**Hand-over after visit: hospital biobank, sample store**

They need an upright ultra-low temperature freezer for boxed samples in closed vials. It runs day and night. We expect to build 1,500 a year.

**Cold.** Hold -80 °C in a room at 25 °C. Fluorinated refrigerants are ruled out. A flammable one is limited to 150 g per circuit.

**Capacity.** At least 450 L. Their racks are 140 mm wide, 560 mm deep and 270 mm high, and must stand four abreast on every level. Each shelf carries 45 kg. Staff reset shelf heights without tools, in steps of 30 mm or less. Fetching one rack must not expose the whole store to room air.

**Getting in.** The door opens at least 120 degrees and locks. Opening and closing take at most 60 N with one gloved hand. Today staff wait minutes to reopen a door they have just shut; we promised two minutes at most.

**Place.** Corridor doors are 1,050 mm wide and 2,100 mm high in the clear. The floor space is 1,050 mm wide and 1,150 mm deep with the door shut. Empty mass is at most 250 kg, for their goods lift. Two people must be able to move it, loaded, for floor cleaning.

**Connections.** 230 V, 50 Hz, on a 10 A circuit, with their standard C13 lead. The building alarm comes on a three-pole M12 plug and wants a potential-free changeover contact. Temperature display and buzzer must last 12 hours without mains. Two entries are needed for probe leads with plugs up to 25 mm across.

**Cleaning.** The chamber is defrosted, washed with water and wiped with 70% ethanol.

**Maker.** A cabinet builder with sheet-metal, welding, machining, tube, foaming, painting and assembly shops, and the usual suppliers of castings, forgings, mouldings, extrusions, pressings, rubber, electronics and refrigeration parts.

---

## What -80 °C and four racks ask for

I size the plant for -86 °C in a 32 °C room, 118 K against the brief's 105 K. Four racks need 560 mm, so the chamber is 606 mm wide, 1,300 mm high and 660 mm deep. The side walls, roof and floor are 110 mm thick.

| Choice | Alternative | Why it loses |
|---|---|---|
| 30 mm vacuum panels in a 110 mm wall | Foam only | A panel equals 132 mm of foam (0.022 against 0.005 W/m K). The wall grows to 212 mm: 1,050 - 105 for hinges and latch - 424 = 521 mm, too narrow for the racks |
| Two-stage cascade | One propane stage | Propane boils at -42 °C at atmospheric pressure; at -86 °C it would run in deep vacuum |
| Machinery in the base | Machinery behind | 1,023 + 380 mm for the condensing unit, turned sideways = 1,403 mm, over 1,150 |
| Evaporator on the liner | Evaporator plates as shelves | Piped shelves cannot be moved |
| Plastic frame between liner and shell | Steel liner run out to the shell | 1 mm stainless leaks 15 × 3.8 × 0.001 / 0.109 × 105 = 55 W; 3 mm polycarbonate leaks about 2 W |
| Cam latch | Plain pull handle | 1 kPa of suction is 820 N on the door, about 410 N at its free edge |

## Two circuits, one cold wall

Ethane boils cold enough, but its critical point is 32 °C, so room air cannot reliably condense it. A propane stage condenses it instead, in a plate exchanger foamed into the 190 mm back wall. I estimate a leak of 145 W and a low-stage lift of 180 W at -95 °C, with charges of 135 g ethane and 140 g propane. All are still to be tested.

The evaporator is 9.5 mm copper tube, taped to the liner's roof at 70 mm pitch and to three walls at 72 mm. The bender takes 6 m, so there are eight lengths with seven couplings buried in foam. Warm propane liquid runs behind the door frame to keep the outer gasket dry. A 4.8 L tank takes up ethane when the freezer is warm.

## A door that seals and still opens

The door is 104 mm thick. Two silicone gasket rings, each with four hollow bulbs, are squeezed from 16.5 to 14 mm. That takes about 900 N (estimate), or 450 N at the latch.

A hook cam draws the door in by up to 6 mm and ends on a dwell, where gasket force gives no opening torque. The hand pulls 264 mm from the axle: (450 × 4.5 mm/rad + 0.15 × 450 × 63) / 264 = 24 N. On lifting, the cam's hub pushes the door 3.5 mm off its ice. A heated relief valve lets air in after closing. The key turns a tongue over a stud on the cam.

The lift-off hinges have 26 mm barrels outside the wall. Their screws reach 50 × 6 mm bars, 1,350 mm long, inside the foam, because 1 mm skin would not hold threads. Rubber buffers stop the door at 180.5 degrees.

## Shelves and inner doors

Three shelves hang on clips in rails slotted every 24 mm. The front clips sit 125 mm back, so with the racks flush at the front each carries (441 + 46) × 310 / 515 / 2 = 147 N, shelf included. At the tip of the 18 mm ledge a 2 mm clip would see 147 × 18 / 14.7 mm³ = 180 MPa, under the 210 MPa proof stress. A margin of 1.17 is too little where racks are set down hard, so the clips are 2.5 mm thick, for 147 × 18 / 22.9 = 116 MPa. Their hooking into the 5.5 mm slots has to be tried. The lowest space for a rack is 303 mm, above the top shelf.

Two stainless inner doors split the opening, so one half stays covered. Each has a magnetic catch. Their hinge edges are thinned, so that shelves pass once the door stands at 100 degrees.

## Machinery under the chamber

The base is 446 mm high. Its 4 mm pan carries both compressors and four castors. On a level floor they average (241 + 180) / 4 = 105 kg each. If one lifts at a sill, a diagonal pair takes (241 + 180) / 2 = 211 kg each. That would overload 160 kg castors by about 50 kg, and a broken one could tip the freezer on to its movers, so each is rated at 250 kg. Relays and supply sit in a steel box that is shut to the machine bay and opens to the rear, since both refrigerants burn. The low compressor's starter and overload protector and both pressure switches are still in the bay, so types that cannot ignite a leak must be specified before release.

## Pieces and processes

| Pieces | Material | Process | What it asks |
|---|---|---|---|
| Shell, door pan, base front, covers | 5754 aluminium, 1 and 1.5 mm | Laser, brake, powder; some spot-welded | Bend radius of one thickness; oxide cleaned off before welding |
| Base sides, latch housing | DC01, 1.5 and 2 mm | Laser, brake, powder; housing welded | Bend radius of one thickness |
| Base pan | S235, 4 mm | Laser, brake, jig drilling | Clinched nuts |
| Liner, shelves, inner doors | 304, 1 to 1.5 mm | Laser, brake; liner welded | Holes clear of bends |
| Shelf clips, inner hinge leaves | 304, 2.5 and 1.5 mm | Stamping, at 18,000 and 12,000 a year | Strip layout |
| Thermal breaks | Polycarbonate | Extruded, mitred, hot-plate welded | Constant section |
| Gaskets | Silicone | Extruded, mitred, bonded | Thin bulbs |
| Insulation | Polyurethane, 40 kg/m³ | Weighed shot in a fixture | 25 mm fill holes, 2 mm vents |
| Refrigerant pipes | Copper | CNC bending, brazing | Straights between bends |
| Cam | 42CrMo4 | Laser, milled hook, induction hardening | Stock on the hook |
| Striker pin | 16MnCr5 | Turning, case hardening | One chucking |
| Lever | 6061-T6 | Bent soft, aged, anodised | Flat bar |

Bought: condensing unit, low compressor, exchanger, oil separator, drier, vacuum panels, castors, catches, lock, relief valve, probes, display, supply, battery and sockets.

## Order of build

1. Weld the liner, tape on the evaporator, braze on the exchanger and risers, and leak test.
2. Fit vacuum panels and liner in the shell, add the frame and deck, and foam through the back.
3. Pipe and wire the base while it is open all round.
4. Lower the cabinet on to the pan, braze four return bends at the rear, leak test, evacuate and charge.
5. Fit rails, shelves, inner doors and striker; hang the foamed door; set the striker; fit covers.

## Verdicts

| Target | Verdict |
|---|---|
| -80 °C at 25 °C, day and night | To be tested; 145 / 180 W = 81% running time estimated at -86 °C in 32 °C |
| No fluorinated refrigerant | Met: ethane and propane |
| 150 g per circuit | To be tested; 135 and 140 g estimated |
| 450 L | Met: 606 × 1,300 × 636 mm behind the inner doors = 501 L before shelves and rails; named as 491 L |
| Four racks on every level | Met: 577 mm inside the shelf rims for 560, 595 mm deep for 560, 303 mm least height for 270 |
| 45 kg a shelf | To be tested for sag; clips at 116 MPa of 210 |
| Steps of 30 mm, no tools | Step met: 24 mm; hooking the clips by hand to be tried |
| Store not all exposed | Met: two inner doors |
| Door 120 degrees, locks | Met: 180.5 degrees, key lock |
| 60 N | To be tested; 24 N on gaskets alone; suction, ice and the ball detent add to it |
| Reopens in two minutes | To be tested |
| Corridor doors and floor space | Met: 931 wide, 1,023 deep, 1,966 mm high |
| 250 kg | To be tested; 283 - 43 + 1 = 241 kg estimated |
| Two people move it loaded | To be tested; castors at 211 kg of 250 if one lifts |
| 10 A, C13 lead | Running current met: 2 × 3.5 + 0.3 = 7.3 A, C14 inlet; starting current to be tested |
| Alarm contact | Met: changeover contact on a three-pole M12 socket |
| 12 hours without mains | To be tested; 7 Ah / 0.3 A = 23 h |
| Two lead entries | Met: 28 mm bores |
| Water and 70% ethanol | To be tested on the polycarbonate |

Mass is the tightest target. The vacuum panels weigh 22.8 kg and the two compressors 26 kg; the base pan, at about 26 kg, is where I would save next. With steel panels the freezer would weigh about 283 kg, 33 kg too much. So shell, door pan, base front, front cover and rear grille, about 66 kg in steel, are aluminium, with the sheet parts welded to them: 66 × (1 - 2.7 / 7.85) = 43 kg less. The stronger castors add 1 kg. That leaves 250 - 241 = 9 kg for errors in my estimate, so the first freezer must be weighed; aluminium costs more, and joints and dents have to be tested. The buried couplings cannot be repaired without cutting foam, so the leak test before foaming matters. The large sheet-metal panels are too big for a deburring tumbler, so their edges are brushed by hand. The inner catches' pull in the cold is also unproven.

design.py (build123d, millimetres) builds the pieces and their assembly, and ends with product, the parts list, where each made piece names the folder of its shop programs. Its other words: bodies: what moves as one, the first standing still; joins: how the copies of a body hold; joints: a tree, each at 0 in the pose drawn; holds_by: the pair that keeps a setting, or hand, or load; loose: taken away before the rest moves; flexible: thin and springy; stops: copies that meet at the end of a range; followers: pushed along until they touch; order: each copy with the way it comes from, and how far; show: about six seconds of the product at work; comes_out: pulls right out; carries: the load of its use; yearly: how many are made in a year; spec: the ratings, loads, sizes and flows of such a product; harnesses: wires and cables with their ends, holds and runs, cut to length. Part 1 of 4:

FILE: design.py
"""Upright ultra-low temperature freezer, 491 L: foamed cabinet, cam-latched door, two-stage cascade in the base."""
import math

from build123d import *


RIGHT, LEFT, BACK, FRONT, UP, DOWN = (1, 0, 0), (-1, 0, 0), (0, 1, 0), (0, -1, 0), (0, 0, 1), (0, 0, -1)
BOTH, CUT = (-1, 1), Mode.SUBTRACT

# Cabinet; the origin of its pieces is the middle of the sealing face
WIDTH, DEPTH, HEIGHT, BODY_H, SKIN = 826, 850, 1966, 1520, 1
HW, HH = WIDTH / 2, BODY_H / 2
IW, IH, MID = HW - SKIN, HH - SKIN, HEIGHT - HH
CW, CH, CD = 303, 650, 660  # chamber: half width, half height, back wall
FLANGE, FRAME_T, FRAME_LEG = 30, 3, 22
VIP_T, VIP_Y, VIP_H, VIP_W, BACK_VIP_H = 30, 120, 1490, 740, 1140  # vacuum panels
FOAM_Y, FOAM_DENSITY = 745, 0.04
FILL_D, VENT_D, FILL_Z, DOOR_FILL_Y, VENTS = 25, 2, 665, -67, (760, 1460)  # foam goes in at plugged holes, and the air out at the corners
PORT_D, SLEEVE_D, PORTS = 28, 32, [(247, 619), (-283, -603)]
BUNG_D, BUNG_LIP, BUNG_L = 36, 2.5, 16
DECK_BOLTS = [(s * 396, y) for s in BOTH for y in (130, 730)]
BACKING, SCREW_PITCH = (54, 30, 6), 32  # tapped plates in the foam
HINGE_BAR = (50, 1350, 6)  # spreads the hinges' and buffers' loads over skin and foam
PROBE_X, PROBE_Z, PROBE_PITCH, PROBE_HOLE = 194, -613, 22, 8
GUIDE, GUIDE_Y, GUIDE_FLANGE = (12, 1, 36), 785, (56, 22, 4)  # leads the probe's cable and plug through the foam

# Shelves
SHELF_PITCH, SHELF_T, SHELF_W, SHELF_Y, SHELF_RIM, SHELF_LIP = 24, 1.5, 580, (50, 647), 26, 15
SHELVES = [11 + 14 * SHELF_PITCH * k for k in (-1, 0, 1)]  # loaded, the middle one still lies above the crossbar
RAIL_W, RAIL_T, RAIL_GAP, RAIL_Z, RAIL_SCREWS, RAIL_X, RAIL_Y = 34, 1.2, 10, (-645, 594), (-585, 572), 247, 125
CLIP_W, CLIP_T, CLIP_REACH, SLOT_H = 22, 2.5, 18, 5.5
CLIP_HEEL = 15  # below the ledge; the whole heel bears on the rail, above the next slot
SHELF_STOPS = [(s * 280, RAIL_Y + CLIP_W / 2 + 3, 0) for s in BOTH]  # studs behind the front clips

# Inner doors
LEAF_T, LEAF_H, LEAF_L, LEAF_BORE, LEAF_CURL = 1.5, 30, 9, 6.2, 295
KNUCKLE = LEAF_BORE / 2 + LEAF_T
PIN_D, PIN_L, PIN_HEAD, PIN_HEAD_H = 6, 44, 8.5, 2
INNER_AXIS, INNER_W, INNER_H, INNER_T, INNER_Z, INNER_HINGE = (CW - KNUCKLE, -1), 578, 634, 24, 326, 247
INNER_EDGE = -KNUCKLE - INNER_W
INNER_HEEL, INNER_TAPER = 8, 180
TAB_H, TAB_OUT = 65, 18  # room for a gloved finger
CATCH_Y, CATCH_PITCH, BAR_Y, BAR_T, BAR_L = 30, 34, 5, 12, 600
POLE_X, POLE_SPAN, POLE_T, POLE_W, POLE_L, POLE_PROUD = 7, 7, 1.5, 16, 11, 1  # a catch's two pole plates, with the magnet between them
POLE_LUGS, POLE_LUG_L, POLE_PLAY, CATCH_FLOAT = 18, 2, 0.4, 0.6  # they float, to settle flat on the strike, and lugs keep them in
LUG, LUG_T, LUG_HOLE, BAR_LUG_W, BOX_LUG_W = 22, 2, 15, 14, 30

# Outer door, drawn shut in the cabinet's coordinates
DOOR_OPEN, DOOR_IN, DOOR_OUT, BREAKER_T, BREAKER_LEG, PANEL_T, PANEL_EDGE = 90, -14, -118, 2.5, 18, 2, 86
GROOVE_BACK, LIP_BACK, LIP_T = 8.5, 12.8, 2  # depths in the breakers: the panel slides between the first and a lip
PANEL_Y = DOOR_IN - GROOVE_BACK
GASKET_W, GASKET_H, GASKET_EDGES = 46, 16.5, (8, 56)  # squeezed to 14
BULB_D, BULB_WALL, BULB_PITCH = 9.6, 0.8, 12
DOOR_VIP, DOOR_VIP_Z = (700, VIP_T, 600), (-320, 420)
HINGE_T, HINGE_H, HINGE_L, HINGE_NOSE, HINGE_Z, HINGE_SCREW = 10, 45, 96, 8, 615, 68
HINGE_BEVEL = 60  # keeps the nose of the shut door's leaf off the cabinet's wall
HINGE_RELIEF = HINGE_T * math.tan(math.radians(HINGE_BEVEL))
BARREL_D, BARREL_H, JOURNAL, JOURNAL_L, BUSH_D, BUSH_FLANGE, BORE_L = 26, 47, 11.85, 22, 18, 3, 24  # play for two welded hinges in line
HINGE = (HW + HINGE_T + BARREL_D / 2, 6)
BUFFER_D, BUFFER_H, BUFFER_STUD, DOOR_WIDE = 20, 35, 8, 90.5  # the door's stop
VALVE, VALVE_D, GROMMET = (-272, 12), 22, (-190, 50)  # behind the latch housing
DOOR_PLUG, BASE_PLUG, PLUG_OFF, PLUG_L, SOCKET_RIM = (-63, -670), (40, 210), 12, 76, 1.5
DUCT_X, SWITCH = 368, (-397, 50)  # reed and magnet face each other through the plastic frames
SENSOR_D, GROMMET_D, SENSOR_L = 10, 14, DOOR_IN - BREAKER_T - DOOR_OUT
SLEEVES = {  # bore, outside and length; foamed in, so that what they hold can be changed
    "Port sleeve": (PORT_D, SLEEVE_D, DEPTH - CD), "Valve sleeve": (VALVE_D, VALVE_D + 4, PANEL_Y - DOOR_OUT),
    "Sensor sleeve": (SENSOR_D, SENSOR_D + 2, SENSOR_L), "Socket sleeve": (PORT_D, SLEEVE_D, 25)}
O_RINGS, O_RING_AT, SLEEVE_PLAY = {"Sensor ring": (7.5, 1.5), "Valve ring": (19, 2)}, 8, 0.3  # bore and cord, near each sleeve's warm end
LEAD_INS, LEAD_ANGLE, LEAD_R = {"Sensor sleeve": 1.5, "Valve sleeve": 2.5}, 18, 0.3  # length, slope and edges of the mouths that O-rings pass (ISO 3601-2)
VALVE_HOLE, SENSOR_HOLE = (SLEEVES[name][1] + 0.2 for name in ("Valve sleeve", "Sensor sleeve"))

# Latch; cam and lever are drawn latched about their axle, x toward the striker
PIVOT, THROW, LEVER_LIFT = (-35, 4), 57, 60
CAM_X, CAM_T, CAM_R, CAM_SEAT, CAM_HUB, CAM_FOOT, CAM_TAIL, CAM_BORE, GUARD_T = -438, 8, 82, 50.5, 54.5, -42, -15, 17, 4
CAM_DWELL, CAM_MOUTH, CAM_DRAW, STRIKER_D = 10, 48, 6, 12  # the hook draws the door in by 6, the hub pushes it off by 3.5
STOP_R, STOP_ANGLE, DETENT_R, DETENT_ANGLE, DETENT_D = 35, 120, 47.5, 85, 3.6
LEVER_W, LEVER_T, LEVER_EDGE, LEVER_R, LEVER_SCREW = 25, 12, 1.5, 24, 30
LEVER_PATH = [(0, 45), (0, -134), (-120, -134), (-120, -275)]
PLATE_T, PLATE_SCREW_Y, PLATE_SCREW_Z = 8, -78, (-5, 90)
AXLE_D, AXLE_COLLAR, AXLE_GROOVE, AXLE_L, CLIP_GROOVE, SPIGOT_D = 14.95, 24, 17, 20.2, (14.3, 1.1), 10
WAVE_D, WAVE_T, WAVE_H = (15.2, 22), 0.25, 0.9  # the wave washer as fitted; it is 1.6 high when free
AXLE_SEAT = AXLE_GROOVE - CAM_T - WAVE_H
STRIKER_T, STRIKER_L, STRIKER_COLLAR, STRIKER_SCREW_Y, STRIKER_SET = 8, 15, (18, 6), 60, 4
BOX_X, BOX_Y, BOX_Z, BOX_T, BOX_FLOOR = (-473, -135), (-155, 80), (-27, 282), 1.5, 2
BOX_LIP, BOX_LUG_X, BOX_LUG_Z = -428, -390, (90, 240)
DISPLAY, DISPLAY_W, DISPLAY_CUT = (-299, 147), 102, 92
LOCK, TONGUE_L, TONGUE_Z = (-407.5, -141), 22, (20.2, 24.2)  # under the housing, with its key beside the lever's sweep
LOCK_STUD = (LOCK[1] - PIVOT[0], CAM_TAIL - 7)  # on the cam's tail; the locked tongue stands over it

# Base, in the product's coordinates
CASTOR_H, CASTOR_T, WHEEL_D, CASTOR_X, CASTOR_Y, TRAIL, CASTOR_HOLES = 100, 4, 75, 335, (10, 760), 26, (80, 60)
PAN_T, PAN_FRONT, SIDE_T, PANEL = 4, -110, 2, 1.5
FLOOR, BASE_TOP, BASE_BACK = CASTOR_H + PAN_T, HEIGHT - BODY_H, DEPTH - PANEL
COVER_Y, COVER_TOP, COVER_RIM = -120, 438, 46
COVER_EAR = 380  # from here up the cover turns in under the front's upper screws
SIDE_SCREW_Y, COVER_SCREW_Y, SIDE_SCREW_Z = (165, 675), -75, 115
PANEL_SCREWS = [(s * 394, z) for s in BOTH for z in (160, 400)]
FILTER_W, FILTER_H, FILTER_T, FILTER_GRIP, FILTER_LEAD, AIR_W, AIR_Z = 320, 320, 10, 140, 8, 280, (FLOOR + 30, FLOOR + 300)

# Cascade plant and electrics
# At -86 C in a room at 32 C about 145 W leak in. The low stage (135 g of R170) lifts 180 W at -95 C and hands on 240 W;
# the high stage (140 g of R290) lifts 330 W at -35 C. All that runs cold is foamed into the back wall.
UNIT, LOW, LOW_HOLES, LOW_POT, LOW_FOOT = (0, 227), (-295, 250), (130, 230), (175, 225, 210), 22
SEPARATOR, COOLER, TANK = (-340, 600), (-20, 600), (295, 615)
FEET = {SEPARATOR: (45, 0), COOLER: (70, 40), TANK: (60, 60)}  # from the middle to a screw
EXCHANGER, EXCHANGER_SIZE, EXCHANGER_PORTS, WELL_DEPTH = (-200, FOAM_Y, -540), (55, 76, 206), (42, 20, 77), 40
GAS, LIQUID, CAPILLARY_D = (9.5, 0.8, 20), (6, 0.8, 15), 2  # copper tube: outside, wall, bend radius
SUCTION, LAGGING_D, SOCKET, DRIER_L, ACCUMULATOR_L, TEE = (*GAS[:2], 25), 47.5, 10, 85, 145, 18
HIGH_CAPILLARY, LOW_CAPILLARY = (CAPILLARY_D, 0.65, 12), (CAPILLARY_D, 0.75, 12)  # about 1.1 g/s of R290, and 0.45 of R170
COIL_PITCH, COIL_Y, ROOF_RUNS, ROOF_Y = 72, 70, range(210, -211, -70), 620
COIL_LEVELS = range(545, -536, -COIL_PITCH)
COIL_CORNER, COIL_SWING = tuple(wall + SKIN + GAS[0] / 2 for wall in (CW, CD, CH)), (80, -20, 0)
COUPLING = (0.65 * COIL_SWING[0] - COIL_CORNER[0], COIL_CORNER[1] - 0.35 * COIL_SWING[1])
COUPLING_Z = COIL_LEVELS[:-2:2]  # eight lengths of tube, since the bender takes 6 m
LOW_Y, HIGH_Y = (FOAM_Y + s * EXCHANGER_PORTS[1] for s in BOTH)  # the planes of the two stages' pipes in the back wall
HOT_X, LIQUID_X, LOW_X, HIGH_X = TAILS = (-320, -177, -20, 45)  # where they pass the deck
TAIL_END, TAIL_Z, LINK_Y, LINK_Z = 770, 405, 690, 355  # return bends join them to the base's pipes once the cabinet stands
RETURN_R, LAGGING_TOP = (TAIL_Z - LINK_Z) / 2, 325
TRAY_X, TRAY_Y, TRAY_Z, TRAY_FOOT = (90, 340), 750, (142, 420), 26
TRAY_SCREWS, LID_SCREWS, TRAY_GROMMETS = [(76, 775), (354, 820)], [(76, 170), (76, 390)], [(145, 225), (320, 200), (298, 170)]
BOARD, BOARD_AT, STANDOFF, BOARD_POSTS = (160, 110, 1.6), (245, 285), 10, [(x, 50 * s) for x in (-75, 0, 75) for s in BOTH]
SUPPLY, SUPPLY_PITCH, STUDS, INLET, ALARM = (240, 185), 55, [(112, 310), (112, 250), (112, 185), (160, 160)], (130, 384), (260, 384)
PAN_STUD, FUSE, FUSE_EAR = (195, 690), (290, 420), 15
BATTERY, BATTERY_AT, STRAP_PITCH = (65, 151, 94), (310, 260), 183
TIES = {"t1": (130, 670), "t2": (130, 540), "t3": (40, 470), "t4": (-200, 470), "t5": (385, 160), "t6": (385, 440), "t7": (385, 660),
        "s1": (210, 728), "s2": (-20, 728), "s3": (-215, 680), "s4": (-215, 560)}
DOOR_TIES = {f"h{k}": p for k, p in enumerate([(DUCT_X, z) for z in (-560, -280, 0)] + [(x, GROMMET[1]) for x in (320, 105, -110)], 1)}

# Units as sold
CONDENSING_UNIT_W = 380  # frame width, across the air
CONDENSING_UNIT_D = 450  # frame depth, along the air
CONDENSING_UNIT_H = 310  # height
CONDENSING_UNIT_HX = 350  # between the mounting holes across the air
CONDENSING_UNIT_HY = 390  # between the mounting holes along the air
CONDENSING_UNIT_HOLE = 8.5  # mounting hole
CONDENSING_UNIT_FAN = 254  # fan diameter
CONDENSING_UNIT_POT_A = 225  # compressor pot across the air
CONDENSING_UNIT_POT_B = 175  # compressor pot along the air
CONDENSING_UNIT_POT_H = 210  # compressor pot's height
CONDENSING_UNIT_SUCTION = 9.5  # suction tube
CONDENSING_UNIT_LIQUID = 6.4  # liquid tube
BALL_PLUNGER_D = 8  # thread, M
BALL_PLUNGER_L = 16  # body length, without the nose
BALL_PLUNGER_NOSE = 4.5  # ball diameter
BALL_PLUNGER_S = 1.5  # stroke; the nose stands out as far
BALL_PLUNGER_SLOT = 1.2  # screwdriver slot's width; 0 with a hexagon socket
BALL_PLUNGER_HEX = 0  # hexagon socket across flats; 0 with a slot
BALL_PLUNGER_DEEP = 1.5  # depth of the slot or socket


def polar(radius, angle):
    return radius * math.cos(math.radians(angle)), radius * math.sin(math.radians(angle))


def grid(centre, pitch):
    return [(centre[0] + a * pitch[0] / 2, centre[1] + b * pitch[1] / 2) for a in BOTH for b in BOTH]


def facing(point, way):
    return Plane(point, z_dir=way).location


def forward(point, y):
    return facing((point[0], y, point[1]), FRONT)


def rearward(point, y):
    return Plane((point[0], y, point[1]), LEFT, BACK).location


def coil_paths():
    """The evaporator crosses the roof, winds down over three walls, and swings clear of the liner's corners."""
    x, y, top = COIL_CORNER
    roof = [(run, end, top) for k, run in enumerate(ROOF_RUNS) for end in (ROOF_Y, COIL_Y)[::(-1) ** k]]
    wing = [(x - COIL_SWING[0], y), (x, y - COIL_SWING[1]), (x, COIL_Y)]
    lap = [*[(-a, b) for a, b in wing[:0:-1]], COUPLING, (COIL_SWING[0] - x, y), *wing]
    walls = [(*p, z) for k, z in enumerate(COIL_LEVELS) for p in lap[::(-1) ** k] if p != COUPLING or z in COUPLING_Z]
    path = [FEED, (*FEED[:2], top), *roof[1:], (-x - 25, COIL_Y, top), *walls[:-3], (OUTLET[0], y, COIL_LEVELS[-1]), (*OUTLET[:2], COIL_LEVELS[-1]), OUTLET]
    first, second, *_, last = (path.index((*COUPLING, z)) for z in COUPLING_Z)
    return {"Upper coil": (GAS, path[:first + 1]), "Middle coil": (GAS, path[first:second + 1]), "Lower coil": (GAS, path[last:])}


def route(start, *moves):
    """Corners of a pipe; each move names what changes."""
    corners = [dict(zip("xyz", start))]
    for move in moves:
        corners.append(corners[-1] | move)
    return [tuple(corner.values()) for corner in corners]


def tail(x, *moves):
    return route((x, TAIL_END, TAIL_Z - MID), {"y": LOW_Y}, *moves)


def link(x, *moves):
    return route((x, TAIL_END, LINK_Z), *moves)


def port(*sides):
    """Where a pipe ends in the cascade exchanger."""
    return tuple(middle + s * off for middle, s, off in zip(EXCHANGER, sides, EXCHANGER_PORTS))


UNIT_X, UNIT_END, UNIT_HOLES = CONDENSING_UNIT_W / 2 - 13, UNIT[1] + CONDENSING_UNIT_D / 2, (CONDENSING_UNIT_HX, CONDENSING_UNIT_HY)
FEED, OUTLET, LOOP_END, BESIDE = (ROOF_RUNS[0], LOW_Y, 580), (120, LOW_Y, -470), (-137, HIGH_Y, -690), (GAS[0] + CAPILLARY_D) / 2
HOT_IN, LIQUID_OUT, COLD_IN, GAS_OUT = port(-1, -1, 1), port(1, -1, -1), port(1, 1, -1), port(1, 1, 1)
LOOP_X, LOOP_Z = (half - GASKET_EDGES[0] - GASKET_W / 2 for half in (HW, HH))
DISCHARGE, OIL_IN, SUCTION_IN, TANK_IN = ((LOW[0] + x, LOW[1] + 130, FLOOR + z) for x, z in ((-45, 130), (-45, 70), (55, 175), (55, 100)))
TEE_AT, COOLER_X, COOLER_Z = (-UNIT_X, UNIT_END + TEE - SOCKET, FLOOR + 80), 100, range(241, 45, -39)
COOLER_IN, COOLER_OUT = ((COOLER[0] - COOLER_X, COOLER[1] + 30, FLOOR + COOLER_Z[k]) for k in (0, -1))
BURIED = {  # tube and corners in the cabinet's foam; each capillary is soldered along its suction riser
    # the condenser's warm liquid runs behind the frame, and keeps the outer gasket dry
    "Frame loop": (LIQUID, tail(LIQUID_X, {"z": -LOOP_Z}, {"y": FRAME_T + LIQUID[0] / 2}, {"x": -LOOP_X}, {"z": LOOP_Z}, {"x": LOOP_X}, {"z": -LOOP_Z},
                                {"x": LOOP_END[0]}, {"y": HIGH_Y}, {"z": LOOP_END[2]})),
    "High capillary": (HIGH_CAPILLARY, route(COLD_IN, {"x": -30}, {"z": 400}, {"x": HIGH_X - BESIDE}, {"z": -655}, {"x": LOOP_END[0]}, {"z": LOOP_END[2] + SOCKET})),
    "High suction riser": (GAS, tail(HIGH_X, {"z": -730}, {"y": HIGH_Y, "z": -670}, {"z": 450}, {"x": -110}, {"z": GAS_OUT[2]}, {"x": GAS_OUT[0]})),
    "Hot gas riser": (LIQUID, tail(HOT_X, {"z": HOT_IN[2]}, {"x": HOT_IN[0]})),
    "Low capillary": (LOW_CAPILLARY, route(LIQUID_OUT, {"x": LOW_X - BESIDE}, {"z": 575}, {"x": 165}, {"z": 440}, {"x": FEED[0]}, {"z": FEED[2] - SOCKET})),
    "Low suction riser": (GAS, tail(LOW_X, {"z": 540}, {"x": OUTLET[0]}, {"z": OUTLET[2] + ACCUMULATOR_L - 2 * SOCKET})),
}
PIPES = {  # and those in the base; the low compressor's pipes have loops that take its shaking
    **BURIED, **coil_paths(),
    "Liquid pipe": (LIQUID, link(LIQUID_X, {"y": LOW_Y}, {"z": TEE_AT[2]}, {"y": TEE_AT[1] + TEE - SOCKET})),
    "High suction pipe": (SUCTION, link(HIGH_X, {"y": LINK_Y}, {"z": FLOOR + 140}, {"x": UNIT_X}, {"y": UNIT_END + ACCUMULATOR_L - 2 * SOCKET})),
    "Discharge pipe": (LIQUID, route(DISCHARGE, {"y": 430}, {"z": 410}, {"x": -260}, {"y": 510}, {"x": SEPARATOR[0]}, {"z": 294}, {"y": 560})),
    "Oil return pipe": (LIQUID, route(OIL_IN, {"y": 425}, {"x": -390}, {"z": 360}, {"y": 515}, {"z": 124}, {"x": SEPARATOR[0]}, {"y": 560})),
    "Hot gas pipe": (LIQUID, route((SEPARATOR[0], 640, 294), {"y": LINK_Y}, {"z": COOLER_IN[2]}, {"x": COOLER_IN[0]}, {"y": COOLER_IN[1]})),
    "Cooled gas pipe": (LIQUID, link(HOT_X, {"y": LOW_Y}, {"z": COOLER_OUT[2]}, {"y": 790}, {"x": COOLER_OUT[0]}, {"y": COOLER_OUT[1] + DRIER_L - SOCKET})),
    "Low suction pipe": (SUCTION, link(LOW_X, {"y": LINK_Y}, {"z": SUCTION_IN[2]}, {"x": SUCTION_IN[0]}, {"y": SUCTION_IN[1]})),
    "Tank pipe": (LIQUID, route(TANK_IN, {"y": 500}, {"x": -130}, {"z": 340}, {"x": TANK[0]}, {"y": 535})),
}
PROBE_GUIDE = route((PROBE_X, CD + SKIN, PROBE_Z), {"y": GUIDE_Y}, {"z": TRAY_Z[1] + 1.7 - MID})  # its end presses on a grommet, which keeps damp air out

# Places
CABINET = Pos(0, 0, MID)
DOOR = Pos(*HINGE) * Rot(0, 0, DOOR_OPEN) * Pos(-HINGE[0], -HINGE[1], MID)
CAM = DOOR * Plane.YZ.offset(CAM_X).location * Pos(*PIVOT) * Rot(0, 0, -LEVER_LIFT)
AXLE = DOOR * facing((-HW - PLATE_T, *PIVOT), LEFT)
STOP, DETENT = ((PIVOT[0] + y, PIVOT[1] + z) for y, z in (polar(STOP_R, STOP_ANGLE), polar(DETENT_R, DETENT_ANGLE)))
DETENT_HOLES = [polar(DETENT_R, DETENT_ANGLE + turn) for turn in (0, LEVER_LIFT)]
PLUNGER = DOOR * facing((CAM_X + CAM_T + 0.4, *DETENT), LEFT)
DRIER = facing(COOLER_OUT, BACK)
ACCUMULATORS = [facing((UNIT_X, UNIT_END - SOCKET, FLOOR + 140), BACK), CABINET * Pos(*OUTLET) * Pos(0, 0, -SOCKET)]
INNERS = [CABINET * Pos(*INNER_AXIS, s * INNER_Z) for s in BOTH]
CATCHES = [CABINET * Pos(-CW, CATCH_Y, s * INNER_Z) for s in BOTH]
INNER_HINGES = [door * Pos(0, 0, s * INNER_HINGE) for door in INNERS for s in BOTH]
RAILS = [Pos(s * RAIL_X, CD) for s in BOTH] + [Pos(s * CW, RAIL_Y) * Rot(0, 0, -s * 90) for s in BOTH]
BUNGS = [CABINET * facing((x, y, z), way) for y, way in ((DEPTH, BACK), (CD, FRONT)) for x, z in PORTS]
PLUGS = [Plane((HW, *BASE_PLUG), UP, RIGHT).location, DOOR * Plane((HW, *DOOR_PLUG), DOWN, RIGHT).location]
CASTORS = [(s * CASTOR_X, y) for y in CASTOR_Y for s in BOTH]
LEAF_Z = (BUSH_FLANGE + BARREL_H) / 2
WALL_PADS = [(HINGE[1] + HINGE_SCREW, s * HINGE_Z - LEAF_Z) for s in BOTH]
DOOR_PADS = [(HINGE[1] - HINGE_SCREW, s * HINGE_Z + LEAF_Z) for s in BOTH]
WALL_BAR, DOOR_BAR = ((HINGE[1] - s * HINGE_SCREW, s * LEAF_Z) for s in BOTH)
LATCH_PADS = [(PLATE_SCREW_Y, z) for z in PLATE_SCREW_Z]
WALL_SCREWS, DOOR_SCREWS, LATCH_SCREWS = ([(y + s * SCREW_PITCH / 2, z) for y, z in pads for s in BOTH] for pads in (WALL_PADS, DOOR_PADS, LATCH_PADS))
STRIKER_SCREWS = [(STRIKER_SCREW_Y, PIVOT[1] + s * SCREW_PITCH / 2) for s in BOTH]
CATCH_SCREWS = [(CATCH_Y + 7, a * INNER_Z + b * CATCH_PITCH / 2) for a in BOTH for b in BOTH]
FOOT_BOLTS = [(x + s * a, y + s * b) for (x, y), (a, b) in FEET.items() for s in BOTH] + [(FUSE[0] - FUSE_EAR, FUSE[1])]
STRAP_SCREWS = [(BATTERY_AT[0], BATTERY_AT[1] + s * STRAP_PITCH / 2) for s in BOTH]
BOARD_SCREWS = [(BOARD_AT[0] + x, BOARD_AT[1] + y) for x, y in BOARD_POSTS]
SUPPLY_SCREWS = [(SUPPLY[0] + s * SUPPLY_PITCH / 2, SUPPLY[1]) for s in BOTH]
CASTOR_SCREWS = [p for c in CASTORS for p in grid(c, CASTOR_HOLES)]
PAN_THREADS = FOOT_BOLTS + TRAY_SCREWS + STRAP_SCREWS
SIDE_SEATS = [(facing((s * (HW - SIDE_T), y, SIDE_SCREW_Z), (s, 0, 0)), t) for ys, t in ((SIDE_SCREW_Y, SIDE_T), ([COVER_SCREW_Y], PANEL)) for s in BOTH for y in ys]
PANEL_SEATS = [*[(facing((x, PANEL + SIDE_T, z), FRONT), SIDE_T + PANEL * (2 if z > COVER_EAR else 1)) for x, z in PANEL_SCREWS],
               *[(facing((x, BASE_BACK - t, z), BACK), t + PANEL) for t, screws in ((SIDE_T, PANEL_SCREWS), (SKIN, LID_SCREWS)) for x, z in screws]]
BOX_LUGS = [Pos(BOX_X[1] - BOX_T, DOOR_OUT, z) * Rot(0, 0, 180) for z in BOX_LUG_Z] + [Pos(BOX_LUG_X, DOOR_OUT, BOX_Z[1] - BOX_T) * Rot(0, -90, 0) * Rot(0, 0, 180)]
BAR_LUGS = [Rot(0, a, 0) * Pos(CW, BAR_Y + BAR_T) * Rot(0, 0, 90) for a in (0, 180)]
MOUNTS = {**{name: facing((*p, FLOOR), UP) for name, p in TIES.items()}, **{name: DOOR * facing((x, DOOR_OUT + SKIN, z), BACK) for name, (x, z) in DOOR_TIES.items()}}
EARTH_SEATS = [*[(rearward(p, TRAY_Y + SKIN), SKIN) for p in STUDS[:3]], (forward(STUDS[3], TRAY_Y), SKIN), (Pos(*PAN_STUD, FLOOR), PAN_T)]
GROMMETS = [DOOR * forward(GROMMET, DOOR_OUT), *[forward(p, TRAY_Y) for p in TRAY_GROMMETS], Pos(PROBE_X, GUIDE_Y, TRAY_Z[1])]
FILL_PLUGS = [*[CABINET * rearward((0, s * FILL_Z), DEPTH) for s in BOTH], DOOR * facing((0, DOOR_FILL_Y, -HH), DOWN)]
CONDENSER_PROBE = (LIQUID_X, 620, TEE_AT[2])


# Features; each adds to, or cuts from, the piece that is being built
def block(xs, ys, zs, mode=Mode.ADD):
    with Locations((sum(xs) / 2, sum(ys) / 2, sum(zs) / 2)):
        Box(*(abs(b - a) for a, b in (xs, ys, zs)), mode=mode)


def about(middle, size):
    return middle - size / 2, middle + size / 2


def rods(d, points, way, length, mode=Mode.ADD):
    with Locations(*[facing(p, way) for p in points]):
        Cylinder(d / 2, length, align=(Align.CENTER, Align.CENTER, Align.MIN), mode=mode)


def holes(d, points, way, depth=6):
    rods(d, points, way, depth, CUT)


def stub(tube, mouth, inward, length):
    """A brazing socket for a copper tube."""
    rods(tube[0] + 3, [mouth], inward, length)
    holes(tube[0] + 0.1, [mouth], inward, SOCKET)
    holes(tube[0] - 2 * tube[1], [mouth], inward, length)


def foot(x, y):
    block(about(0, 2 * x + 30), about(0, 2 * y + 30), (0, 3))
    holes(4.5, [(s * x, s * y, 0) for s in BOTH], UP, 3)


def folded(plane, corners, t, span, radius=None):
    """Sheet that lies left of a line of corners, bent at a radius of one thickness."""
    r, points, sign = radius or t, [Vector(p) for p in corners], sum(plane.z_dir)
    left = [Vector(UP).cross(b - a).normalized() for a, b in zip(points, points[1:])]
    with BuildSketch(plane.offset(sign * span[0])) as section:
        with BuildLine():
            for depth in (0, t):
                arc = [points[0] + left[0] * depth]
                for p, a, b in zip(points[1:], left, left[1:]):
                    start, bend = arc[-1], r + t if a.cross(b).Z > 0 else -r
                    centre = p + (a + b) * (bend / (1 + a.dot(b)))
                    arc = [centre - n * (bend - depth) for n in (a, (a + b).normalized(), b)]
                    Line(start, arc[0])
                    ThreePointArc(*arc)
                Line(arc[-1], points[-1] + left[-1] * depth)
            for k in (0, -1):
                Line(points[k], points[k] + left[k] * t)
        make_face()
    extrude(section.sketch, span[1] - span[0], dir=plane.z_dir * sign)


def tray(xs, ys, zs, t):
    """A pan that is open to +y, with closed corners."""
    (x0, x1), (y0, y1), (z0, z1) = xs, ys, zs
    folded(Plane.XY, [(x0, y1), (x0, y0), (x1, y0), (x1, y1)], t, (z0 + 2 * t, z1 - 2 * t))
    folded(Plane.YZ, [(y1, z1), (y0, z1), (y0, z0), (y1, z0)], t, (x0 + 2 * t, x1 - 2 * t))
    for x in (x0, x1 - t):
        block((x, x + t), (y0 + 2 * t, y1), (z0 + t, z1 - t))


def turned(outline):
    with BuildPart() as piece:
        with BuildSketch(Plane.XZ):
            Polygon(*outline, align=None)
        revolve(axis=Axis.Z)
    return piece.part


def mitred(section, length):
    with BuildPart() as piece:
        extrude(section, length / 2, both=True)
        for s in BOTH:
            split(bisect_by=Plane((0, 0, s * length / 2), z_dir=(-1, 0, -s)))
    return piece.part


def bent_tube(tube, corners):
    with BuildPart() as pipe:
        with BuildLine() as path:
            FilletPolyline(*corners, radius=tube[2])
        with BuildSketch(Plane(corners[0], z_dir=Vector(corners[1]) - Vector(corners[0]))):
            Circle(tube[0] / 2)
            Circle(tube[0] / 2 - tube[1], mode=CUT)
        sweep(path=path.wire())
    return pipe.part


# Cabinet
def make_side_wall(side):
    with BuildPart() as wall:
        folded(Plane.XZ, [(HW - FLANGE, -IH), (HW, -IH), (HW, IH), (HW - FLANGE, IH)], SKIN, (FRAME_LEG + 1, DEPTH - 3 * SKIN))
        folded(Plane.XY, [(HW, 0), (HW, DEPTH - SKIN), (HW - FLANGE, DEPTH - SKIN)], SKIN, about(0, 2 * IH - 4 * SKIN))
        holes(8.7, [(x, y, -IH) for x, y in DECK_BOLTS if x > 0], UP)
        holes(6.6, [(HW, *p) for p in (WALL_SCREWS if side > 0 else STRIKER_SCREWS)], LEFT)
        if side < 0:
            mirror(about=Plane.YZ, mode=Mode.REPLACE)
    return wall.part


def make_roof_and_back():
    with BuildPart() as roof:
        folded(Plane.YZ, [(DEPTH, -IH), (DEPTH, HH), (0, HH)], SKIN, (-HW, HW))
        holes(SLEEVE_D + 0.2, [(x, DEPTH, z) for x, z in PORTS], FRONT)
        holes(FILL_D, [(0, DEPTH, s * FILL_Z) for s in BOTH], FRONT)
        holes(VENT_D, [(x, DEPTH, z) for x, z in grid((0, 0), VENTS)], FRONT)
    return roof.part


def make_deck():
    with BuildPart() as deck:
        block((-HW, HW), (0, DEPTH), (-HH, -IH))
        holes(6.6, [(*p, -HH) for p in DECK_BOLTS], UP)
        with BuildSketch(Plane.XY.offset(-HH)):  # the pipes' tails pass these slots, which foil tape then shuts
            with Locations(*[(x, (LOW_Y + TAIL_END) / 2) for x in TAILS]):
                SlotCenterToCenter(TAIL_END - LOW_Y, 16, rotation=90)
        extrude(amount=SKIN, mode=CUT)
        holes(GUIDE[0] + 2, [(PROBE_X, GUIDE_Y, -HH)], UP)
        holes(SENSOR_HOLE, [(*EXCHANGER[:2], -HH)], UP)
    return deck.part


def make_liner_wrapper():
    with BuildPart() as liner:
        z, y = CH + SKIN, CD + SKIN
        folded(Plane.YZ, [(FRAME_T, -z), (y, -z), (y, z), (FRAME_T, z)], SKIN, about(0, 2 * (CW + SKIN)))
        holes(SLEEVE_D + 0.2, [(x, CD, z) for x, z in PORTS], BACK)
        holes(6.4, [(s * RAIL_X, CD, z) for s in BOTH for z in RAIL_SCREWS], BACK)
        holes(PROBE_HOLE, [(PROBE_X, CD, PROBE_Z)], BACK)
        holes(3.4, [(PROBE_X + s * PROBE_PITCH, CD, PROBE_Z) for s in BOTH], BACK)
    return liner.part


def make_liner_side(side):
    with BuildPart() as liner:
        block((side * CW, side * (CW + SKIN)), (FRAME_T, CD), (-CH, CH))
        fillet(liner.edges().filter_by(Axis.X).group_by(Axis.Y)[-1], SKIN)
        holes(6.4, [(side * CW, RAIL_Y, z) for z in RAIL_SCREWS], (side, 0, 0))
        if side < 0:
            holes(5.4, [(-CW, *p) for p in CATCH_SCREWS], LEFT)
    return liner.part


def frame_section():
    """The thermal break between shell and liner."""
    face = IW - CW
    with BuildSketch() as section:
        Rectangle(face, FRAME_T, align=Align.MIN)
        with Locations((0, 0), (face - SKIN - FRAME_T, 0)):
            Rectangle(FRAME_T, FRAME_LEG, align=Align.MIN)
    return section.sketch


def make_frame(length):
    return mitred(frame_section(), length)


def cold_rooms():
    for (_, _, radius), corners in (*BURIED.values(), (GAS, PIPES["Upper coil"][1][:-2]), (GAS, PIPES["Lower coil"][1][-3:]), (GUIDE, PROBE_GUIDE)):
        for a, b in zip(corners, corners[1:]):
            xs, ys, zs = ([min(p) - radius / 2, max(p) + radius / 2] for p in zip(a, b))
            ys += [FOAM_Y if p[1] >= LOW_Y else 0 for p in (a, b)]
            block(xs, (min(ys), max(ys)), zs, CUT)
    x, y, z = EXCHANGER
    block(about(x, 2 * (EXCHANGER_PORTS[0] + SOCKET)), about(y, EXCHANGER_SIZE[1]), about(z, EXCHANGER_SIZE[2]), CUT)
    holes(SLEEVES["Sensor sleeve"][1], [(x, y, -HH)], UP, HH + z)
    block(about(OUTLET[0], 48), about(LOW_Y, 48), (OUTLET[2] - SOCKET, OUTLET[2] + ACCUMULATOR_L), CUT)


def make_cabinet_foam():
    # rigid polyurethane, shot through the back while the cabinet lies on its face in a fixture
    x, z = CW + SKIN, CH + SKIN
    with BuildPart() as foam:
        block((-IW, IW), (FRAME_LEG, FOAM_Y), (-IH, IH))
        for s in BOTH:
            for end in BOTH:
                block((s * (IW - VIP_T), s * IW), (0, FOAM_Y), (end * VIP_H / 2, end * IH), CUT)  # the shell's flanges
            block((s * (IW - VIP_T), s * IW), (VIP_Y, FOAM_Y), (-IH, IH), CUT)
        block(about(0, VIP_W), (VIP_Y, FOAM_Y), (IH - VIP_T, IH), CUT)
        block(about(0, 2 * (IW - FRAME_T)), (FRAME_T, FRAME_LEG), about(0, 2 * (IH - FRAME_T)))
        block(about(0, 2 * (x + FRAME_T)), (0, FRAME_LEG), about(0, 2 * (z + FRAME_T)), CUT)
        block((-x, x), (0, CD + SKIN), (-z, z), CUT)
        for level in COIL_LEVELS:  # the taped evaporator
            block(about(0, 2 * x + 22), (0, CD + 32), about(level, 12), CUT)
        block(about(0, 2 * x + 22), (0, COIL_Y + 26), (COIL_LEVELS[-1] - 6, COIL_LEVELS[0] + 12), CUT)
        cold_rooms()
        block(about(PROBE_X, GUIDE_FLANGE[0] + 4), (CD, CD + 9), about(PROBE_Z, GUIDE_FLANGE[1] + 2), CUT)
        block((IW - HINGE_BAR[2], IW), (WALL_BAR[0] - HINGE_BAR[0] / 2, VIP_Y), about(WALL_BAR[1], HINGE_BAR[1]), CUT)
        block((-IW, BACKING[2] - IW), (STRIKER_SCREW_Y - BACKING[1] / 2, VIP_Y), about(PIVOT[1], BACKING[0]), CUT)
        for side, screws in ((1, WALL_SCREWS), (-1, STRIKER_SCREWS)):
            holes(7, [(side * IW, *p) for p in screws], (-side, 0, 0), 10)
        for level in RAIL_SCREWS:  # nuts behind the liner
            holes(12, [(s * RAIL_X, CD, level) for s in BOTH], BACK, 8)
            block(about(0, 2 * x + 14), (0, RAIL_Y + 6), about(level, 12), CUT)
        block((-IW, SWITCH[0] + 11), (0, FRAME_T + 5), about(SWITCH[1], 22), CUT)
        holes(SLEEVE_D, [(px, CD, pz) for px, pz in PORTS], BACK, FOAM_Y - CD)
    return foam.part


def make_back_foam():
    with BuildPart() as foam:
        block((-IW, IW), (FOAM_Y, DEPTH - 2 * SKIN), about(0, 2 * (IH - SKIN)))
        chamfer(foam.edges().filter_by(Axis.Y) + foam.edges().group_by(Axis.Y)[-1], 3)
        block(about(0, VIP_W), (DEPTH - SKIN - VIP_T, DEPTH), about(0, BACK_VIP_H), CUT)
        holes(SLEEVE_D, [(x, FOAM_Y, z) for x, z in PORTS], BACK, DEPTH - FOAM_Y)
        holes(FILL_D + 2, [(0, DEPTH, s * FILL_Z) for s in BOTH], FRONT, 10)
        cold_rooms()
    return foam.part


def make_backing_plate():
    with BuildPart() as plate:
        block(about(0, BACKING[0]), about(0, BACKING[1]), (0, BACKING[2]))
        fillet(plate.edges().filter_by(Axis.Z), 4)
        holes(6, [(s * SCREW_PITCH / 2, 0, 0) for s in BOTH], UP, BACKING[2])
    return plate.part


def make_hinge_bar():
    with BuildPart() as bar:
        block(about(0, HINGE_BAR[0]), about(0, HINGE_BAR[1]), (0, HINGE_BAR[2]))
        holes(6, [(*p, 0) for p in grid((0, 0), (SCREW_PITCH, 2 * HINGE_Z))], UP, HINGE_BAR[2])
    return bar.part


def make_o_ring(name):
    bore, cord = O_RINGS[name]
    with BuildPart() as piece:
        Torus((bore + cord) / 2, cord / 2)
    return piece.part


def grooved_shank(ring, sleeve_bore, start, groove, stop):
    bore, cord = O_RINGS[ring]
    outside = (sleeve_bore - SLEEVE_PLAY) / 2
    return [(outside, start), *[(r, groove + s * 0.7 * cord) for r, s in ((outside, -1), (bore / 2, -1), (bore / 2, 1), (outside, 1))], (outside, stop)]


def mouth_radius(name):
    return SLEEVES[name][0] / 2 + LEAD_INS[name] * math.tan(math.radians(LEAD_ANGLE))


def make_sleeve(name):
    bore, d, length = SLEEVES[name]
    with BuildPart() as sleeve:
        add(make_ring(bore, d, length))
        if name in LEAD_INS:
            Cone(mouth_radius(name), bore / 2, LEAD_INS[name], align=(Align.CENTER, Align.CENTER, Align.MIN), mode=CUT)
            fillet(sleeve.faces().filter_by(GeomType.CONE).edges().filter_by(GeomType.CIRCLE), LEAD_R)
    return sleeve.part


def make_probe_guide():
    return bent_tube(GUIDE, PROBE_GUIDE)


def make_guide_flange():
    width, height, t = GUIDE_FLANGE
    with BuildPart() as flange:
        with BuildSketch():
            RectangleRounded(width, height, 3)
            Circle(GUIDE[0] / 2 + 0.05, mode=CUT)
        extrude(amount=t)
        holes(3, [(s * PROBE_PITCH, 0, 0) for s in BOTH], UP, t)
    return flange.part


def make_bung():
    """A hollow plug with one sealing bead, for the 28 mm access port."""
    r = PORT_D / 2
    with BuildPart() as bung:
        add(turned([(0, BUNG_LIP), (0, 0), (r - 2.5, 0), (r - 2, -BUNG_L), (r - 1, -BUNG_L), (r + 0.5, 5 - BUNG_L), (r + 0.5, 9 - BUNG_L),
                    (r - 0.2, 10 - BUNG_L), (r - 0.2, 0), (BUNG_D / 2, 0), (BUNG_D / 2 - 0.5, BUNG_LIP)]))
        block(about(0, 14), about(0, BUNG_LIP), (0, 12))  # pull tab
        fillet(bung.edges().filter_by(Axis.Y).group_by(Axis.Z)[-1], 4)
    return bung.part


def make_pipe(name):
    return bent_tube(*PIPES[name])


# Chamber
def make_shelf_rail():
    with BuildPart() as rail:
        x, y = RAIL_W / 2, -RAIL_GAP - RAIL_T
        folded(Plane.XY, [(-x, 0), (-x, y), (x, y), (x, 0)], RAIL_T, RAIL_Z)
        first = SHELVES[1] - SHELF_T - CLIP_T + SLOT_H / 2
        with Locations(*[(0, y, first + k * SHELF_PITCH) for k in range(-26, 24) if k not in (-25, -24)]):
            Box(CLIP_W + 1, 4 * RAIL_T, SLOT_H, mode=CUT)
        holes(5.5, [(0, y, z) for z in RAIL_SCREWS], BACK)
    return rail.part


def make_shelf_clip():
    # the tongue stands behind the rail, the ledge carries the shelf, the heel bears on the rail's face
    y = RAIL_T + CLIP_T
    with BuildPart() as clip:
        folded(Plane.YZ, [(0, -CLIP_HEEL), (CLIP_T - CLIP_REACH, -CLIP_HEEL), (CLIP_T - CLIP_REACH, 0), (y, 0), (y, 10)], CLIP_T, about(0, CLIP_W))
    return clip.part


def make_shelf():
    with BuildPart() as shelf:
        x, (y0, y1), z = SHELF_W / 2, SHELF_Y, -SHELF_T
        folded(Plane.XZ, [(-x, SHELF_RIM), (-x, z), (x, z), (x, SHELF_RIM)], SHELF_T, (y0 + 2 * SHELF_T, y1 - 2 * SHELF_T))
        folded(Plane.YZ, [(y0 + SHELF_T, -SHELF_LIP), (y0 + SHELF_T, z), (y1, z), (y1, SHELF_RIM)], SHELF_T, about(0, SHELF_W - 4 * SHELF_T))
        holes(4, SHELF_STOPS, DOWN)
    return shelf.part


def make_inner_door():
    with BuildPart() as door:
        tray((INNER_EDGE, -KNUCKLE), (0, INNER_T), about(0, INNER_H), SKIN)
        with BuildSketch():
            Polygon((0, INNER_HEEL), (0, INNER_T), (-INNER_TAPER, INNER_T), (-2 * KNUCKLE, INNER_HEEL), align=None)
        extrude(amount=INNER_H, both=True, mode=CUT)
    return door.part


def make_pull_tab():
    with BuildPart() as tab:
        folded(Plane.XY, [(44, 0), (22, 0), (14, -TAB_OUT), (-2, -TAB_OUT)], PANEL, about(0, TAB_H))
    return tab.part


def make_catch_strike():
    with BuildPart() as strike:
        folded(Plane.XY, [(0, -18), (0, 0), (-16, 0)], PANEL, about(0, 22))
    return strike.part


def make_inner_leaf():
    with BuildPart() as leaf:
        with BuildSketch(Plane.XZ):
            with Locations((LEAF_BORE / 2, -LEAF_H)):
                Rectangle(LEAF_T, LEAF_H, align=Align.MIN)
        revolve(axis=-Axis.Z, revolution_arc=LEAF_CURL)
        block((LEAF_BORE / 2, KNUCKLE), (0, LEAF_L), (-LEAF_H, 0))
        holes(2, [(LEAF_BORE / 2, LEAF_L - 4, -LEAF_H / 2)], RIGHT)  # locates it in the die and the welding jig
    return leaf.part


PIN_OUTLINE = [(0, -PIN_L), (PIN_D / 2 - 0.5, -PIN_L), (PIN_D / 2, 1 - PIN_L), (PIN_D / 2, 0), (PIN_HEAD / 2, 0), (PIN_HEAD / 2, PIN_HEAD_H), (0, PIN_HEAD_H)]


def make_inner_pin():
    return turned(PIN_OUTLINE)


def make_crossbar():
    with BuildPart() as bar:
        block(about(0, BAR_L), (0, BAR_T), about(0, BAR_T))
        holes(4.5, [(s * (CW - LUG_HOLE), 0, 0) for s in BOTH], BACK, BAR_T)
    return bar.part


def make_lug(width):
    with BuildPart() as lug:
        folded(Plane.XY, [(0, LUG), (0, 0), (LUG, 0)], LUG_T, about(0, width))
        holes(5.4, [(0, LUG_HOLE, 0)], RIGHT)
    return lug.part


# Outer door
def make_door_pan():
    with BuildPart() as pan:
        tray((-HW, HW), (DOOR_OUT, DOOR_IN - BREAKER_T), (-HH, HH), SKIN)
        holes(6.6, [(HW, *p) for p in DOOR_SCREWS], LEFT)
        holes(6.6, [(-HW, *p) for p in LATCH_SCREWS], RIGHT)
        holes(16.2, [(HW, *DOOR_PLUG)], LEFT)
        for d, (x, z) in ((VALVE_HOLE, VALVE), (SENSOR_HOLE, SWITCH), (GROMMET_D, GROMMET)):
            holes(d, [(x, DOOR_OUT, z)], BACK)
        holes(FILL_D, [(0, DOOR_FILL_Y, -HH)], UP)
        holes(VENT_D, [(s * VENTS[0] / 2, DOOR_FILL_Y, -HH) for s in BOTH], UP)
    return pan.part


def breaker_section():
    # the door's thermal break, with a lipped groove for the foot of each gasket, and one for the panel
    low, width = (Align.CENTER, Align.MAX), GASKET_EDGES[1] + GASKET_W
    with BuildSketch() as section:
        Rectangle(width, BREAKER_T, align=(Align.MIN, Align.MAX))
        with Locations((SKIN + BREAKER_T / 2, 0)):
            Rectangle(BREAKER_T, BREAKER_LEG, align=low)
        with Locations(*[(edge + GASKET_W / 2, 0) for edge in GASKET_EDGES]):
            Rectangle(9, GROOVE_BACK, align=low)
            Rectangle(2.6, 2, align=low, mode=CUT)
            with Locations((0, -2)):
                Rectangle(6, 4.5, align=low, mode=CUT)
        with Locations((width, 0)):
            Rectangle(BREAKER_T, GROOVE_BACK, align=Align.MAX)
        with Locations((PANEL_EDGE - 4.5, -LIP_BACK)):
            Rectangle(LIP_T, LIP_BACK - GROOVE_BACK, align=Align.MIN)
            Rectangle(width - PANEL_EDGE + 4.5, LIP_T, align=Align.MIN)
    return section.sketch


def make_breaker(length):
    return mitred(breaker_section(), length)

def gasket_section():
    """Four thin bulbs, each free to spread, on a barbed foot; both rings take about 900 N to squeeze."""
    r, base = BULB_D / 2, GASKET_H - BULB_D - BULB_WALL
    with BuildSketch() as section:
        with Locations((GASKET_W / 2, base / 2)):
            Rectangle(GASKET_W, base)
            with GridLocations(BULB_PITCH, 0, 3, 1):
                RectangleRounded(BULB_PITCH - 4, base - 3, 1, mode=CUT)
        with Locations((GASKET_W / 2, GASKET_H - r)):
            with GridLocations(BULB_PITCH, 0, 4, 1):
                Circle(r)
                Rectangle(4, r + 1, align=(Align.CENTER, Align.MAX))
                Circle(r - BULB_WALL, mode=CUT)
        with Locations((GASKET_W / 2, 0)):
            Polygon((-1.2, 0), (-1.2, -2), (-2.5, -2), (-2.5, -2.6), (-0.6, -6), (0.6, -6), (2.5, -2.6), (2.5, -2), (1.2, -2), (1.2, 0), align=None)
    return section.sketch


def make_gasket(length):
    return mitred(gasket_section(), length)


def make_door_panel():
    """Fixed only at the valve; a film keeps the foam off it, so that it is free to shrink 9 in the cold."""
    with BuildPart() as panel:
        block(about(0, WIDTH - 2 * PANEL_EDGE), (PANEL_Y - PANEL_T, PANEL_Y), about(0, BODY_H - 2 * PANEL_EDGE))
        holes(VALVE_HOLE, [(VALVE[0], PANEL_Y, VALVE[1])], FRONT)
    return panel.part


def make_door_foam():
    # rigid polyurethane, shot into the closed door while its lower edge is uppermost
    with BuildPart() as foam:
        block((-IW, IW), (DOOR_OUT + SKIN, DOOR_IN - BREAKER_LEG), (-IH, IH))
        chamfer(foam.edges().group_by(Axis.Y)[0], 3)
        block(about(0, 2 * (IW - BREAKER_T)), (DOOR_IN - BREAKER_LEG, DOOR_IN - BREAKER_T), about(0, 2 * (IH - BREAKER_T)))
        grooves = [(*about(edge + GASKET_W / 2, 9), GROOVE_BACK) for edge in GASKET_EDGES]
        for outer, inner, depth in (*grooves, (PANEL_EDGE - 5, GASKET_EDGES[1] + GASKET_W, LIP_BACK)):  # the backs of the breakers' grooves
            with BuildSketch(Plane.XZ.offset(-DOOR_IN)):
                Rectangle(WIDTH - 2 * outer, BODY_H - 2 * outer)
                Rectangle(WIDTH - 2 * inner, BODY_H - 2 * inner, mode=CUT)
            extrude(amount=depth, mode=CUT)
        block(about(0, WIDTH - 2 * PANEL_EDGE + 8), (PANEL_Y - PANEL_T, 0), about(0, BODY_H - 2 * PANEL_EDGE + 8), CUT)
        for z in DOOR_VIP_Z:
            block(about(0, DOOR_VIP[0]), (DOOR_OUT, DOOR_OUT + SKIN + VIP_T), about(z, DOOR_VIP[2]), CUT)
        block((IW - HINGE_BAR[2], IW), (DOOR_BAR[0] - HINGE_BAR[0] / 2, 0), about(DOOR_BAR[1], HINGE_BAR[1]), CUT)
        for y, z in LATCH_PADS:
            block((-IW, BACKING[2] - IW), (y - BACKING[0] / 2, 0), about(z, BACKING[1]), CUT)
        for side, screws in ((1, DOOR_SCREWS), (-1, LATCH_SCREWS)):
            holes(7, [(side * IW, *p) for p in screws], (-side, 0, 0), 10)
        block((DUCT_X, IW), (DOOR_OUT, DOOR_PLUG[0] + 18), about(DOOR_PLUG[1], 36), CUT)
        block(about(DUCT_X, 28), (DOOR_OUT, DOOR_PLUG[0] + 18), (DOOR_PLUG[1] - 18, GROMMET[1] + 20), CUT)
        block((GROMMET[0] - 20, DUCT_X), (DOOR_OUT, DOOR_OUT + 40), about(GROMMET[1], 40), CUT)
        block(about(0, FILL_D + 2), (DOOR_OUT, DOOR_FILL_Y + FILL_D / 2 + 1), (-HH, 10 - HH), CUT)
        for name, (x, z) in (("Valve sleeve", VALVE), ("Sensor sleeve", SWITCH)):
            holes(SLEEVES[name][1], [(x, DOOR_OUT, z)], BACK, -DOOR_OUT)
    return foam.part


def make_hinge_leaf():
    with BuildPart() as leaf:
        x = -BARREL_D / 2
        with BuildSketch():
            Polygon((x, -HINGE_NOSE), (x, HINGE_L), (x - HINGE_T, HINGE_L), (x - HINGE_T, HINGE_RELIEF - HINGE_NOSE), align=None)
        extrude(amount=HINGE_H / 2, both=True)
        holes(6, [(x, HINGE_SCREW, 0)], LEFT, HINGE_T)
        holes(6.6, [(x, HINGE_SCREW + s * SCREW_PITCH / 2, 0) for s in BOTH], LEFT, HINGE_T)
    return leaf.part


# Turned outlines (radius, z), from the free end toward the chuck
HINGE_PIN_OUTLINE = [(JOURNAL / 2 - 1, JOURNAL_L), (JOURNAL / 2, JOURNAL_L - 2), (JOURNAL / 2, 0), (BARREL_D / 2 - 0.5, 0), (BARREL_D / 2, -0.5), (BARREL_D / 2, -BARREL_H)]
HINGE_CUP_OUTLINE = [(BARREL_D / 2 - 0.5, 0), (BARREL_D / 2, -0.5), (BARREL_D / 2, -BARREL_H)]
AXLE_OUTLINE = [(AXLE_D / 2 - 0.3, AXLE_L), (AXLE_D / 2, AXLE_L - 0.3), (AXLE_D / 2, AXLE_SEAT), (AXLE_COLLAR / 2, AXLE_SEAT), (AXLE_COLLAR / 2, 0)]
STRIKER_OUTLINE = [(STRIKER_D / 2 - 1, STRIKER_L), (STRIKER_D / 2, STRIKER_L - 1), (STRIKER_D / 2, STRIKER_COLLAR[1]), (STRIKER_COLLAR[0] / 2, STRIKER_COLLAR[1] - 3), (STRIKER_COLLAR[0] / 2, 0)]
SPIGOT_L, SPIGOT_R = 4, SPIGOT_D / 2 - 0.1
SPIGOT_OUTLINE = [(SPIGOT_R, 0), (SPIGOT_R, -SPIGOT_L), (0, -SPIGOT_L)]


def make_hinge_pin():
    return turned([(0, JOURNAL_L), *HINGE_PIN_OUTLINE, (0, -BARREL_H)])


def make_hinge_cup():
    return turned([(0, -BORE_L), (BUSH_D / 2, -BORE_L), (BUSH_D / 2, 0), *HINGE_CUP_OUTLINE, (0, -BARREL_H)])


# Latch
def make_axle():
    with BuildPart() as axle:
        add(turned([(0, AXLE_L), *AXLE_OUTLINE, *SPIGOT_OUTLINE]))
        add(Pos(0, 0, AXLE_GROOVE) * make_ring(CLIP_GROOVE[0], AXLE_COLLAR, CLIP_GROOVE[1]), mode=CUT)  # for a circlip DIN 471 15 x 1
    return axle.part


def make_striker_pin():
    return turned([(0, STRIKER_L), *STRIKER_OUTLINE, *SPIGOT_OUTLINE])


def make_striker_plate():
    with BuildPart() as plate:
        with BuildSketch(Plane.YZ):
            with Locations((39, PIVOT[1])):
                RectangleRounded(72, 52, 4)
            with Locations((PIVOT[0] + THROW, PIVOT[1])):
                Circle(SPIGOT_D / 2, mode=CUT)
            with Locations(*STRIKER_SCREWS):
                SlotCenterToCenter(STRIKER_SET, 6.6, mode=CUT)  # sets the gaskets' squeeze
        extrude(amount=-STRIKER_T)
    return plate.part


def make_latch_plate():
    """Its nose stands over the lock's tongue, and takes a pull on the locked lever."""
    (y0, y1), z0, z1 = (DOOR_OUT + 8, DOOR_IN - 3), PLATE_SCREW_Z[0] - 15, PLATE_SCREW_Z[1] + 15
    tip, keeper = LOCK[1] - 10, BOX_Z[0] - BOX_FLOOR + TONGUE_Z[1] + 1
    with BuildPart() as plate:
        with BuildSketch(Plane.YZ) as outline:
            Polygon((y0, z0), (y1, z0), (y1, z1), (y0, z1), (y0, keeper + 25), (tip, keeper + 25), (tip, keeper), (y0, keeper), align=None)
            fillet(outline.vertices(), 4)
        extrude(amount=-PLATE_T)
        holes(SPIGOT_D, [(0, *PIVOT), (0, *STOP)], LEFT, PLATE_T)
        holes(BALL_PLUNGER_D, [(0, *DETENT)], LEFT, PLATE_T)
        holes(6.6, [(0, *p) for p in LATCH_SCREWS], LEFT, PLATE_T)
    return plate.part


def hook_flank(stock=0):
    """Points of the working face: the dwell that holds the striker, then the ramp that draws it in."""
    r = THROW + STRIKER_D / 2 - stock
    return [polar(r, -3), polar(r, CAM_DWELL / 2), polar(r, CAM_DWELL), polar(r + CAM_DRAW / 4, (CAM_DWELL + CAM_MOUTH) / 2), polar(r + CAM_DRAW, CAM_MOUTH)]
